**Hand-over after visit: cell screening laboratory**

The customer grows cells in small wells and then measures very weak light from each one, from above, with the lid off. They want a white 96-well cell culture plate with a lid: sterile, used once and thrown away. Volume is 500,000 sets a year. It is a mid-priced consumable, bought by the case, so unit cost matters, but a spoiled assay costs them more than the plate.

**Must fit their readers, washers and robots (ANSI/SLAS 1 to 4)**
- Footprint 127.76 × 85.48 mm, each within 0.25 mm, also with the lid pushed to one side. Corners R3.18.
- Plate height 14.35 ± 0.25 mm. Flange 6.10 ± 0.38 mm high, with a ledge of at least 1.27 mm above it.
- 12 × 8 wells at 9 mm pitch. A1 is 14.38 mm from the left edge and 11.24 mm from the rear edge.
- Covered height no more than 18 mm, for their storage slots.

**Wells**
- Working fill up to 200 µl; at least 320 µl when brim-full.
- At least 0.25 cm² of flat floor for cells to attach to.
- Light and liquid must stay in their own well.

**Lid**
- Air must reach every well, but falling dust must not. Condensation must not wander between wells.
- It must fit one way round only, and come off with a light pinch without bringing the plate along.
- A thumb pressing with 10 N must not close off the air.

**Handling**
- Gloved hands and grippers squeeze the plate across its long sides, up to 60 N.
- Filled, covered plates are stacked ten high and must not slide off each other.
- Short spins at 1,000 g, standing on the plate's rim, with 200 µl in each well.
- Plate and lid together under 70 g, for waste and freight.

**Environment:** 4 °C cold room to a humid 37 °C incubator; watery media; a quick wipe with 70% ethanol.

---

## What the standards leave open

The standards fix the footprint, flange, height and well grid. I am free to choose the well shape, what stands between the wells, and how the lid sits.

The load cases are:
- **Pinch:** 60 N across the flange.
- **Thumb:** 10 N anywhere on the lid.
- **Stack:** a covered set weighs about 0.62 N and its medium 96 × 0.2 g = 19 g, or 0.19 N. The bottom lid carries nine sets: 9 × 0.81 = 7.3 N.
- **Spin:** plate and medium are about 66 g, so 0.066 × 1,000 × 9.81 = 650 N hangs on the foot. The lid adds about 160 N.

## Ninety-six wells without a thick block

A well 6.6 mm across at the floor and 10.3 mm deep, with 0.5° of draft, opens to 6.78 mm and holds about 362 µl. A 0.2 mm chamfer round the floor leaves a flat 6.2 mm across, or 0.30 cm².

| Choice | Option | Result |
|---|---|---|
| Between the wells | Solid block | 44 g over the 9.1 mm above the floor; 6 mm thick amid four wells, so it sinks and cools slowly |
| | **Separate tubes joined by webs** | Tubes weigh about 18 g over the same height; walls 0.7 to 0.9 mm |
| Lid hold | Snap or friction fit | Any hold above the empty plate's 0.46 N lifts the plate too |
| | **Loose, held by weight** | Lifts with 0.16 N |
| Lid support | Edge only | 10 N in the middle bends it about 2.5 mm |
| | **Edge and posts** | About 0.2 mm |

The solid block would add over 20 g to a pair that has only 7 g in hand. The tubes are 8.4 mm outside at the floor. Their webs are 1.1 mm thick at the floor and 0.9 mm at the top, and stop 1.2 mm below the mouths. A spill therefore finds no level bridge to the next well. The lips are 7.8 mm across, which leaves 1.2 mm of air between neighbours.

In a spin the tray hangs from its edges and the corner wells' webs work hardest, so those are 2 mm thick at the floor.

## Carrying a pinch past the lid

If fingers land on the lid's skirt, a light grip lifts only the lid. The flange stays bare for its full 6.1 mm, and the skirt ends 0.7 mm above it. Both long sides have 167 upright vees, 0.2 mm deep at 0.6 mm pitch, which run along the mould's pull.

Behind the flange the plate is hollow. Forty ribs cross the hollow, one at each end of every row and column, and tie the flange to the well tray. If one rib took the whole pinch:
- Direct stress is 60 / (0.8 × 9.8) = 8 MPa.
- A pinch at the flange's mid-height acts about 4.8 mm below the rib's middle. Bending is 60 × 4.8 / (0.8 × 9.8² / 6) = 22 MPa.

The sum of 30 MPa compares with a strength of about 45 MPa for polystyrene.

## A lid that is loose but never lost

The upper body is 124.2 × 81.9 mm at its root, and the skirt passes over it with 0.31 mm a side. Both have 1° of draft, so this play is constant once the lid is seated. A 0.6 mm radius on the deck's edge leads the lid on. The matching round corners hold diagonal play to the same 0.31 mm.

A plain rectangular lid could go back half turned, with A1's condensation over H12. One cut corner at A1 prevents that. Turned round, it lands on a full corner of the deck and stands about 7 mm high there.

## Air in, drops kept at home

The ceiling sits 0.25 mm above the mouths. Air enters over the flange, rises beside the body, passes between the stand-offs and goes over each lip. The path has no straight drop for dust.

Under the ceiling, a ring 0.4 mm high surrounds each well and keeps its drops there. It dips 0.15 mm below the mouth and clears the lip by 0.41 mm, which is more than the lid's play.

The vent is small, so the lid must not sag. As a simply supported plate 1.05 mm thick (stiffness D about 350 N·mm):
- Spanning 75 mm between the long edges: 0.0153 × 10 × 75² / 350 = 2.5 mm. The vent shuts.
- Spanning 18 mm between posts: 0.0116 × 10 × 18² / 350 = 0.11 mm. That holds for supported edges. A loose plate on four points sags more: 0.0207 × 10 × 18² / 350 = 0.19 mm, less what the rings stiffen.

So 24 posts stand between the wells, level with the deck. The lid has a stand-off for each, and twelve more that rest on the deck.

Four of those twelve stand outside the corner wells. Without them, a thumb 6 mm in from both edges would press over 11 mm outside the line between the nearest two stand-offs, and tip the lid onto the corner well. A thumb at the very edge can still tip the lid, but then the ceiling rises off the wells.

## Standing ten high

A rim on the lid rises 0.7 mm above a ledge. The next plate's hollow foot drops round it and stands on the ledge. Play is 0.28 mm a side at the rim's root, less a little for the root radius. The rim's flank slopes 30° from the pull and leads the foot down. With the foot fully to one side, about 0.6 mm of it still bears. The ribs under the plate end 1.2 mm above its resting edge, clear of the rim.

## Material and moulding

| Piece | Material | Process | What it asks of the shape |
|---|---|---|---|
| Plate | Medical polystyrene, white with titanium dioxide | Injection moulding, one cavity | Walls near 1 mm, draft, no undercut |
| Lid | The same | Injection moulding, two cavities | Even wall, low thin rings, drafted skirt |

Polypropylene stands steam, but shrinks about 1.5% against 0.5%. Over the 99 mm from first to last column that is 1.5 mm to control instead of 0.5 mm. Polystyrene holds the grid better and bears gamma radiation, so I sterilise that way. It must never be autoclaved.

A thermoformed lid would be cheap, but sheet cannot carry rings and stand-offs on one face under a flat top.

At about 25 s a shot, one plate cavity needs 500,000 × 25 / 3,600 = 3,500 hours a year. The plate shrinks onto its 96 polished well pins, so pins and ejectors belong in the moving half. Ejectors push on the deck, the posts and the dry floor, never inside a well. The plate's gate sits in a recess 0.4 mm deep in a short side, so its stub stays within the footprint.

There are no bought parts. Plasma treatment, bagging and irradiation are sent out.

## From press to bag

1. Mould both pieces, trim the gates and cool them flat.
2. Inspect, and blow off dust with ionised air.
3. Plasma treat the open plate so that cells attach.
4. Match the cut corners and lower the lid.
5. Bag singly, box and irradiate.

## Check against the brief

| Target | Verdict |
|---|---|
| Footprint | Met as drawn: 127.76 × 85.48; with the lid pushed aside 127.89 × 85.60, so the lid's gate must be trimmed to less than 0.1 mm proud. That is nominal: the limit is 128.01 × 85.73, and whether the 0.12 mm left also covers both mouldings' tolerances has to be worked out; if not, the lid must be smaller |
| Plate and flange height | Met: 14.35 and 6.10 mm |
| Ledge 1.27 mm | Met only as drawn: 1.67 mm on the short sides, 1.27 at the gate recess, measured to the wall. Nothing is left for moulding tolerance, so the recess must be made shallower; the 0.3 mm root radius lies within the ledge |
| Well grid | Met: 9 mm; A1 at 14.38 and 11.24 mm |
| Covered height 18 mm | Met: 16.1 mm |
| Well volume and floor | Met: 362 µl, 0.30 cm² flat |
| Light and liquid kept apart | To be tested |
| Air, dust and condensation | To be tested |
| One way round | Met |
| Lid off with a light pinch | To be tested: about 10 N on the skirt is estimated to close its play and grip the plate |
| 10 N thumb | To be tested: between posts about 0.2 of the 0.25 mm vent is used, and if too little air passes there, the panel must be thicker or the posts closer; at each corner a stand-off on the deck outside the corner well keeps the lid from tipping onto it. Press all four corners and check that air still passes |
| 60 N pinch | To be tested: 30 MPa by the one-rib sum |
| Ten-high stack | Foot is held by the rim; sliding to be tested |
| 1,000 g spin | To be tested with the lid on: estimated 0.5 mm of sag and 15 MPa at the corner webs |
| Under 70 g | Met: 63 g |
| Sterile, and cells attach | Not yet shown: 15 to 25 kGy must be proven to ISO 11137, and each lot needs its contact angle and cell attachment tests |
| 4 to 37 °C, media, ethanol | Suits polystyrene; the wipe must be short, to be tested |
| Unit cost | Not costed: resin, moulds, press time and the work sent out must be priced before release |

Two weak spots stay open. Nothing seals, so a tilted plate spills; the customer has yet to say whether plates always travel level. Faster spins need a pad under the well floor, so I must also ask whether any are planned.

design.py (build123d, millimetres) builds the pieces and their assembly, and ends with product, the parts list, where each made piece names the folder of its shop programs. Its other words: bodies: what moves as one, the first standing still; joints: a tree, each at 0 in the pose drawn; loose: taken away before the rest moves; stops: copies that meet at the end of a range; order: each copy with the way it comes from, and how far; show: about six seconds of the product at work; carries: the load of its use; yearly: how many are made in a year; spec: the ratings, loads, sizes and flows of such a product.

FILE: design.py
"""White 96-well cell culture plate with lid: two polystyrene mouldings."""
from math import radians, sqrt, tan

from build123d import *


DRAFT = 1  # walls
FINE_DRAFT = 0.5  # wells, webs and ribs
ROOT_R = 0.3  # inside corners

# Plate: ANSI/SLAS 1 footprint, SLAS 2 height, SLAS 3 medium flange
FOOT_L, FOOT_W, FOOT_R = 127.76, 85.48, 3.18
PLATE_H = 14.35
FLANGE_H = 6.1
FOOT_WALL = 1.4
WALL = 1.1
DECK_Z = PLATE_H - 0.5  # the mouths stand proud of the deck
LEAD_IN = 0.6  # guides the lid on
GRIP_COUNT, GRIP_PITCH = 167, 0.6
GRIP_DEPTH = 0.2  # vees of 90 degrees
RECESS_W, RECESS_DEPTH = 8, 0.4  # round the gate
GATE_W, GATE_H, GATE_Z = 4, 0.9, 0.5

# Wells: ANSI/SLAS 4, A1 at 14.38 and 11.24 from the edges
COLUMNS, ROWS, PITCH = 12, 8, 9
WELL_D, WELL_DEPTH = 6.6, 10.3
FLOOR_CHAMFER, MOUTH_CHAMFER = 0.2, 0.15  # the corner drains, and the mouth leads a tip in
CHIMNEY_D, LIP_D = 8.4, 7.8  # outside, at the floor and at the mouth
LIP_H, LIP_FLANK = 1.2, 8  # above the webs
WEB_R, WEB_TOP_R = 0.4, 0.47  # a web's hollow sides, which leave it 1.1 to 0.9 thick
CORNER_WEB_T = 2  # the corner wells' webs bear most in a centrifuge
FIELD_L, FIELD_W, FIELD_R = 109.2, 73.2, 3  # inside the inner wall
POCKET_INSET = 0.2  # from there to the outer pockets
POST_D, POST_PITCH = 1.8, 2 * PITCH
RIB_T, RIB_Z, RIB_SLANT = 0.9, 1.2, 30  # the ribs end above the rim of a lid below
FLOOR_Z = PLATE_H - WELL_DEPTH
WEB_Z = PLATE_H - LIP_H

# Lid: SBS lid, over an upper body of 124.2 x 81.9
LID_L, LID_W, LID_R = 127.4, 85.1, 3.5
KEY = 7.5  # the cut corner at A1
SKIRT, PANEL, CEILING_R = 1.3, 1.1, 1
PLAY = 0.3  # a side, between skirt and plate
EDGE_R = 0.2
LIDDED_H = 16.1
RIM_INSET, RIM_W, RIM_H, RIM_FLANK = 1.5, 1, 0.7, 30  # at and above the ledge
STEP_DRAFT = 10  # inside the rim, and round the polished field
WINDOW_L, WINDOW_W, WINDOW_R, WINDOW_DEPTH = 110.5, 74.5, 4, 0.05
RING_W, RING_TIP, RING_H = 0.5, 0.3, 0.4  # neighbours meet over the webs
VENT = 0.25  # between ceiling and mouths
PAD_L, PAD_T, PAD_INSET = 4.2, 0.6, 3
PAD_SPAN_X, PAD_SPAN_Y = 8 * PITCH, 4 * PITCH
CORNER_PAD_INSET, A1_PAD_INSET = 4, 6.3  # outside the corner wells; A1's stands behind the cut corner
LID_Z = FLANGE_H + 0.7  # air passes under the skirt
CEILING_Z = PLATE_H + VENT
TOP_Z = CEILING_Z + PANEL
LEDGE_Z = LIDDED_H - RIM_H

# Work that is sent out after moulding; no lot is released without it
PLASMA = {"work": "tissue-culture treatment of the open wells in vacuum oxygen plasma",
          "accept": "water contact angle of 55 to 65 degrees on the floors, and a cell attachment test, each lot"}
STERILISE = {"work": "lid on, heat-seal singly in a bag, 50 to a case, gamma irradiate at 15 to 25 kGy",
             "accept": "sterility assurance level 1e-6 to ISO 11137; free of pyrogens, DNase and RNase"}


def keyed_outline(inset):
    """The lid's outline with its cut corner, drawn in by inset."""
    with BuildSketch() as outline:
        Rectangle(LID_L - 2 * inset, LID_W - 2 * inset)
        a1_corner = outline.vertices().sort_by(Axis((0, 0, 0), (-1, 1, 0)))[-1]
        chamfer(a1_corner, KEY - inset * (2 - sqrt(2)))
        fillet(outline.vertices(), LID_R - inset)
    return outline.sketch


def edges_at(edges, z):
    """Those of the edges that lie flat at height z."""
    return edges.filter_by(Plane.XY).filter_by_position(Axis.Z, z - 0.01, z + 0.01)


def well(height):
    """The room in one well and over its lip, from its floor at z = 0 up to height."""
    mouth = WELL_D / 2 + WELL_DEPTH * tan(radians(FINE_DRAFT))
    with BuildPart() as room:
        with BuildSketch(Plane.XZ) as section:
            Polygon((0, 0), (WELL_D / 2, 0), (mouth, WELL_DEPTH), (LIP_D / 2, WELL_DEPTH),
                    (LIP_D / 2, height), (0, height), align=None)
            chamfer(section.vertices().sort_by_distance((WELL_D / 2, 0))[0], FLOOR_CHAMFER)
            chamfer(section.vertices().sort_by_distance((mouth, WELL_DEPTH))[0], MOUTH_CHAMFER)
        revolve(axis=Axis.Z)
    return room.part


def gaps(height, end_r):
    """The gaps between the chimneys at a height above the floor. Their round ends leave the webs standing."""
    draft_gain = height * tan(radians(FINE_DRAFT))
    inset = POCKET_INSET - draft_gain + end_r
    with BuildSketch(Plane.XY.offset(FLOOR_Z + height)) as section:
        RectangleRounded(FIELD_L - 2 * inset, FIELD_W - 2 * inset, FIELD_R - inset)
        with GridLocations(PITCH, PITCH, COLUMNS, ROWS):
            Circle(CHIMNEY_D / 2 - draft_gain + end_r, mode=Mode.SUBTRACT)
        with GridLocations((COLUMNS - 1) * PITCH, (ROWS - 1) * PITCH, 2, 2), PolarLocations(PITCH / 2, 4):
            Rectangle(PITCH, CORNER_WEB_T + 2 * (end_r - draft_gain), mode=Mode.SUBTRACT)
        offset(amount=end_r)
    return section.sketch.faces().sort_by(lambda gap: tuple(round(v / PITCH) for v in gap.center()))


def pockets():
    """The dry rooms between the chimneys."""
    floors, tops = gaps(0, WEB_R), gaps(WEB_Z - FLOOR_Z, WEB_TOP_R)
    return [loft(ends, ruled=True, mode=Mode.PRIVATE) for ends in zip(floors, tops)]


def condensation_rings():
    """The rings, hanging from z = 0. Each dips round a well's lip, and clears it by more than the lid's play."""
    with BuildPart() as rings:
        with Locations((0, 0, -RING_H / 2)), GridLocations(PITCH, PITCH, COLUMNS, ROWS):
            Cone((PITCH + RING_TIP) / 2, (PITCH + RING_W) / 2, RING_H)
            Cone((PITCH - RING_TIP) / 2, (PITCH - RING_W) / 2, RING_H, mode=Mode.SUBTRACT)
    return rings.part


def underside():
    """The hollow under the plate, which leaves its walls, well tray and ribs standing."""
    under_deck = Plane.XY.offset(DECK_Z - WALL)
    with BuildPart() as hollow:
        # The foot fits round the rim of a lid below
        with BuildSketch():
            RectangleRounded(FOOT_L - 2 * FOOT_WALL, FOOT_W - 2 * FOOT_WALL, FOOT_R - FOOT_WALL)
        extrude(amount=FLANGE_H - WALL, taper=DRAFT)
        fillet(edges_at(hollow.edges(), FLANGE_H - WALL), ROOT_R)
        with BuildSketch(Plane.XY.offset(FLANGE_H - WALL)):
            add(keyed_outline(SKIRT + PLAY + WALL))
        extrude(amount=DECK_Z - FLANGE_H, taper=DRAFT)

        # Well tray
        with BuildSketch(under_deck):
            RectangleRounded(FIELD_L + 2 * WALL, FIELD_W + 2 * WALL, FIELD_R + WALL)
        extrude(amount=FLOOR_Z - DECK_Z, taper=DRAFT, mode=Mode.SUBTRACT)
        fillet(edges_at(hollow.edges(), DECK_Z - WALL), ROOT_R)
        fillet(edges_at(hollow.edges(), FLOOR_Z - WALL), ROOT_R + WALL)

        # A rib at both ends of each column and row leads a grip on the flange into the tray
        with BuildSketch(under_deck):
            with GridLocations(PITCH, 0, COLUMNS, 1):
                Rectangle(RIB_T, FOOT_W)
        extrude(amount=RIB_Z + WALL - DECK_Z, taper=FINE_DRAFT, mode=Mode.SUBTRACT)
        with BuildSketch(under_deck):
            with GridLocations(0, PITCH, 1, ROWS):
                Rectangle(FOOT_L, RIB_T)
        extrude(amount=RIB_Z + WALL - DECK_Z, taper=FINE_DRAFT, mode=Mode.SUBTRACT)
        relief = WALL + (FLOOR_Z - WALL) * tan(radians(RIB_SLANT))
        with BuildSketch():
            RectangleRounded(FIELD_L + 2 * relief, FIELD_W + 2 * relief, FIELD_R + relief)
        extrude(amount=FLOOR_Z - WALL, taper=RIB_SLANT)
    return hollow.part


def make_plate():
    """Opaque white, so that light stays in its own well."""
    with BuildPart() as plate:
        # Flange, and the keyed upper body that the lid goes over
        with BuildSketch():
            RectangleRounded(FOOT_L, FOOT_W, FOOT_R)
        extrude(amount=FLANGE_H, taper=DRAFT)
        with BuildSketch(Plane.XY.offset(FLANGE_H)):
            add(keyed_outline(SKIRT + PLAY))
        extrude(amount=DECK_Z - FLANGE_H, taper=DRAFT)
        fillet(edges_at(plate.edges(Select.LAST), FLANGE_H), ROOT_R)
        fillet(edges_at(plate.edges(), DECK_Z), LEAD_IN)

        # Hollow below; above, the well field is sunk to the top of the webs
        add(underside(), mode=Mode.SUBTRACT)
        with BuildSketch(Plane.XY.offset(DECK_Z)):
            RectangleRounded(FIELD_L + 2 * ROOT_R, FIELD_W + 2 * ROOT_R, FIELD_R + ROOT_R)
        extrude(amount=WEB_Z - DECK_Z, taper=DRAFT, mode=Mode.SUBTRACT)
        fillet(edges_at(plate.edges(), WEB_Z), ROOT_R)

        # Chimney wells, joined by webs that end below the mouths
        add(pockets(), mode=Mode.SUBTRACT)
        with BuildSketch(Plane.XY.offset(WEB_Z)):
            with GridLocations(PITCH, PITCH, COLUMNS, ROWS):
                Circle(LIP_D / 2 + LIP_H * tan(radians(LIP_FLANK)))
        extrude(amount=LIP_H, taper=LIP_FLANK)
        with Locations((0, 0, FLOOR_Z)), GridLocations(PITCH, PITCH, COLUMNS, ROWS):
            add(well(PLATE_H), mode=Mode.SUBTRACT)

        # A post amid each four wells keeps a pressed lid off their mouths
        with BuildSketch(Plane.XY.offset(FLOOR_Z)):
            with GridLocations(POST_PITCH, POST_PITCH, COLUMNS // 2, ROWS // 2):
                Circle(POST_D / 2)
        extrude(amount=DECK_Z - FLOOR_Z, taper=FINE_DRAFT)

        # Grip flutes on both long sides, leaning with the flange's draft
        for side in (1, -1):
            with Locations(Location((0, side * FOOT_W / 2, 0), (side * DRAFT, 0, 0))):
                with GridLocations(GRIP_PITCH, 0, GRIP_COUNT, 1):
                    Box(GRIP_DEPTH * sqrt(2), GRIP_DEPTH * sqrt(2), 2 * LID_Z, rotation=(0, 0, 45), mode=Mode.SUBTRACT)

        # The gate's stub stands in a recess, within the footprint and above the resting edge
        with BuildSketch(Location((FOOT_L / 2, 0, 0), (0, -DRAFT, 0))):
            Trapezoid(RECESS_W, 2 * RECESS_DEPTH, 45, rotation=90)
        extrude(amount=LID_Z, both=True, mode=Mode.SUBTRACT)
        with Locations((FOOT_L / 2, 0, GATE_Z)):
            Box(2 * RECESS_DEPTH, GATE_W, GATE_H, align=(Align.MAX, Align.CENTER, Align.MIN))
    return plate.part


def make_lid():
    """The origin lies in the plane of the skirt's edge."""
    top = Plane.XY.offset(TOP_Z - LID_Z)
    ceiling = Plane.XY.offset(CEILING_Z - LID_Z)
    with BuildPart() as lid:
        # Skirt, up to the ledge on which the next plate stands
        with BuildSketch():
            add(keyed_outline(0))
        extrude(amount=LEDGE_Z - LID_Z, taper=DRAFT)
        fillet(edges_at(lid.edges(), LEDGE_Z - LID_Z), EDGE_R)

        # Stacking rim round the panel; its sloping flank leads that plate's foot onto the ledge
        with BuildSketch(Plane.XY.offset(LEDGE_Z - LID_Z)):
            add(keyed_outline(RIM_INSET))
        extrude(amount=RIM_H, taper=RIM_FLANK)
        fillet(edges_at(lid.edges(Select.LAST), LEDGE_Z - LID_Z), EDGE_R)
        with BuildSketch(Plane.XY.offset(LIDDED_H - LID_Z)):
            add(keyed_outline(RIM_INSET + RIM_W))
        extrude(amount=TOP_Z - LIDDED_H, taper=STEP_DRAFT, mode=Mode.SUBTRACT)
        fillet(edges_at(lid.edges(), LIDDED_H - LID_Z) + edges_at(lid.edges(), TOP_Z - LID_Z), EDGE_R)

        # Hollow
        with BuildSketch():
            add(keyed_outline(SKIRT))
        extrude(amount=CEILING_Z - LID_Z, taper=DRAFT, mode=Mode.SUBTRACT)
        fillet(edges_at(lid.edges(), CEILING_Z - LID_Z), CEILING_R)

        # The field over the wells is polished, inside a matt border
        with BuildSketch(top):
            RectangleRounded(WINDOW_L, WINDOW_W, WINDOW_R)
        extrude(amount=-WINDOW_DEPTH, taper=STEP_DRAFT, mode=Mode.SUBTRACT)

        # A condensation ring round each well
        with Locations(ceiling):
            add(condensation_rings())

        # Stand-offs outside the rings rest on the deck and the posts, and keep the vent open
        with BuildSketch(ceiling):
            with GridLocations(PAD_SPAN_X, LID_W - 2 * PAD_INSET, 2, 2):
                Rectangle(PAD_T, PAD_L)
            with GridLocations(LID_L - 2 * PAD_INSET, PAD_SPAN_Y, 2, 2):
                Rectangle(PAD_L, PAD_T)
            with GridLocations(POST_PITCH, POST_PITCH, COLUMNS // 2, ROWS // 2):
                Rectangle(POST_D, PAD_T)
            # One outside each corner well keeps a thumb there from tipping the lid onto it
            pad_x, pad_y = LID_L / 2 - CORNER_PAD_INSET, LID_W / 2 - CORNER_PAD_INSET
            with Locations((A1_PAD_INSET - LID_L / 2, LID_W / 2 - A1_PAD_INSET),
                           (pad_x, pad_y), (pad_x, -pad_y), (-pad_x, -pad_y)):
                Rectangle(POST_D, PAD_T)
        extrude(amount=DECK_Z - CEILING_Z, taper=DRAFT)
    return lid.part


if __name__ == "__main__":
    assembly = Compound(children=[
        Location((0, 0, 0)) * make_plate(),  # Plate-1
        Location((0, 0, LID_Z)) * make_lid(),  # Lid-1
    ])

LIFT, CLEAR = 60, 15
LID_N, PLATE_N = 0.16, 0.46  # weights
SKIRT_GRIP = [0, -LID_W / 2, (LID_Z + TOP_Z) / 2]
FLANGE_GRIP = [0, -FOOT_W / 2, FLANGE_H / 2]
A1_MOUTH = [-(COLUMNS - 1) * PITCH / 2, (ROWS - 1) * PITCH / 2, PLATE_H]

product = {
    "name": "White 96-well cell culture plate with lid",
    "yearly": 500000,
    # The resin is white with titanium dioxide; the sterile bag is packing, and is not drawn
    "pieces": {
        "Plate": {"folder": "plate", "material": "PS medical", "finish": "#ece9e6 plastic"},
        "Lid": {"folder": "lid", "material": "PS medical", "finish": "#ece9e6 plastic"},
    },
    "bodies": {"plate": ["Plate-1"], "lid": ["Lid-1"]},
    # The lid only lies on the plate, with side play, and goes any way once its skirt is clear
    "joints": [{"name": "lift", "type": "slide", "on": "plate", "moves": "lid", "at": [0, 0, DECK_Z],
                "axis": [0, 0, 1], "range": [0, LIFT], "loose": True}],
    "stops": [{"joint": "lift", "at": 0, "between": ["Lid-1", "Plate-1"]}],
    "order": [{"put": ["Plate-1"]}, {"put": ["Lid-1"], "from": [0, 0, 1], "travel": CLEAR}],
    "show": [{"move": {"lift": LIFT}, "seconds": 2}, {"move": {"lift": LIFT}, "seconds": 2},
             {"move": {"lift": 0}, "seconds": 2}],
    "carries": [{"on": ["Lid-1"], "newtons": 8}],  # ten filled plates, which stand on the ledge outside the rim
    "spec": {
        "size": [FOOT_L, FOOT_W, LIDDED_H],
        "grams": 63,
        "mates": [["Plate-1", "SBS plate"], ["Plate-1", "SBS top"], ["Plate-1", "wells 96"],
                  ["Plate-1", "pitch 9"], ["Lid-1", "SBS lid"]],
        "wetted": ["Plate-1", "Lid-1"],  # the lid by condensate only
        "meets": ["water", "ethanol"],  # watery media, and 70% ethanol as a wipe only
        "sent_out": {"Plate-1": [PLASMA, STERILISE], "Lid-1": [STERILISE]},
        "rcf": 1000,
        "range_c": [-20, 60],
        "loads": [{"on": "Plate-1", "newtons": 60, "way": [0, side, 0], "at": [0, -side * FOOT_W / 2, FLANGE_H / 2]}
                  for side in (1, -1)]  # a hand's full pinch across the flange
                 + [{"on": "Lid-1", "newtons": 10, "way": [0, 0, -1], "at": [0, 0, TOP_Z]}],  # a thumb or a pen
        "acts": [
            {"act": "plate grip", "mate": "gripper", "grip": "Plate-1", "at": FLANGE_GRIP,
             "by": ["the give of the finger pads"], "curve": [[0, 0], [0.5, 10]], "source": "usual force, travel guessed"},
            {"act": "lift", "mate": "bench", "grip": "Plate-1", "at": FLANGE_GRIP, "by": ["weight"],
             "curve": [[0, PLATE_N + LID_N], [50, PLATE_N + LID_N]], "source": "worked"},
            {"act": "plate lid off", "joint": "lift", "from": 0, "to": CLEAR, "grip": "Lid-1", "at": SKIRT_GRIP,
             "hold": "Plate-1", "by": [["Lid-1", "Plate-1"]], "curve": [[0, LID_N], [CLEAR, LID_N]], "source": "worked"},
            {"act": "pipette into a well", "mate": "tip 200", "hold": "Plate-1", "at": A1_MOUTH,
             "by": ["the well's floor"], "curve": [[0, 0], [WELL_DEPTH - 0.1, 0], [WELL_DEPTH, 1]],
             "source": "travel worked, force guessed"},
            {"act": "plate lid on", "joint": "lift", "from": CLEAR, "to": 0, "grip": "Lid-1", "at": SKIRT_GRIP,
             "hold": "Plate-1", "by": [["Lid-1", "Plate-1"]], "curve": [[CLEAR, -LID_N], [0, -LID_N]], "source": "worked"},
            {"act": "stack a plate on the lid", "mate": "SBS plate", "hold": "Lid-1", "at": [0, 0, LEDGE_Z], "by": ["weight"],
             "curve": [[0, -PLATE_N - LID_N], [RIM_H, -PLATE_N - LID_N]], "source": "worked"},
            {"act": "plate in nest", "mate": "SBS nest", "grip": "Plate-1", "at": FLANGE_GRIP,
             "by": ["the nest's spring on the flange"], "curve": [[0, 0], [2, 4], [5, 2]], "source": "usual force, travel guessed"},
        ],
    },
}
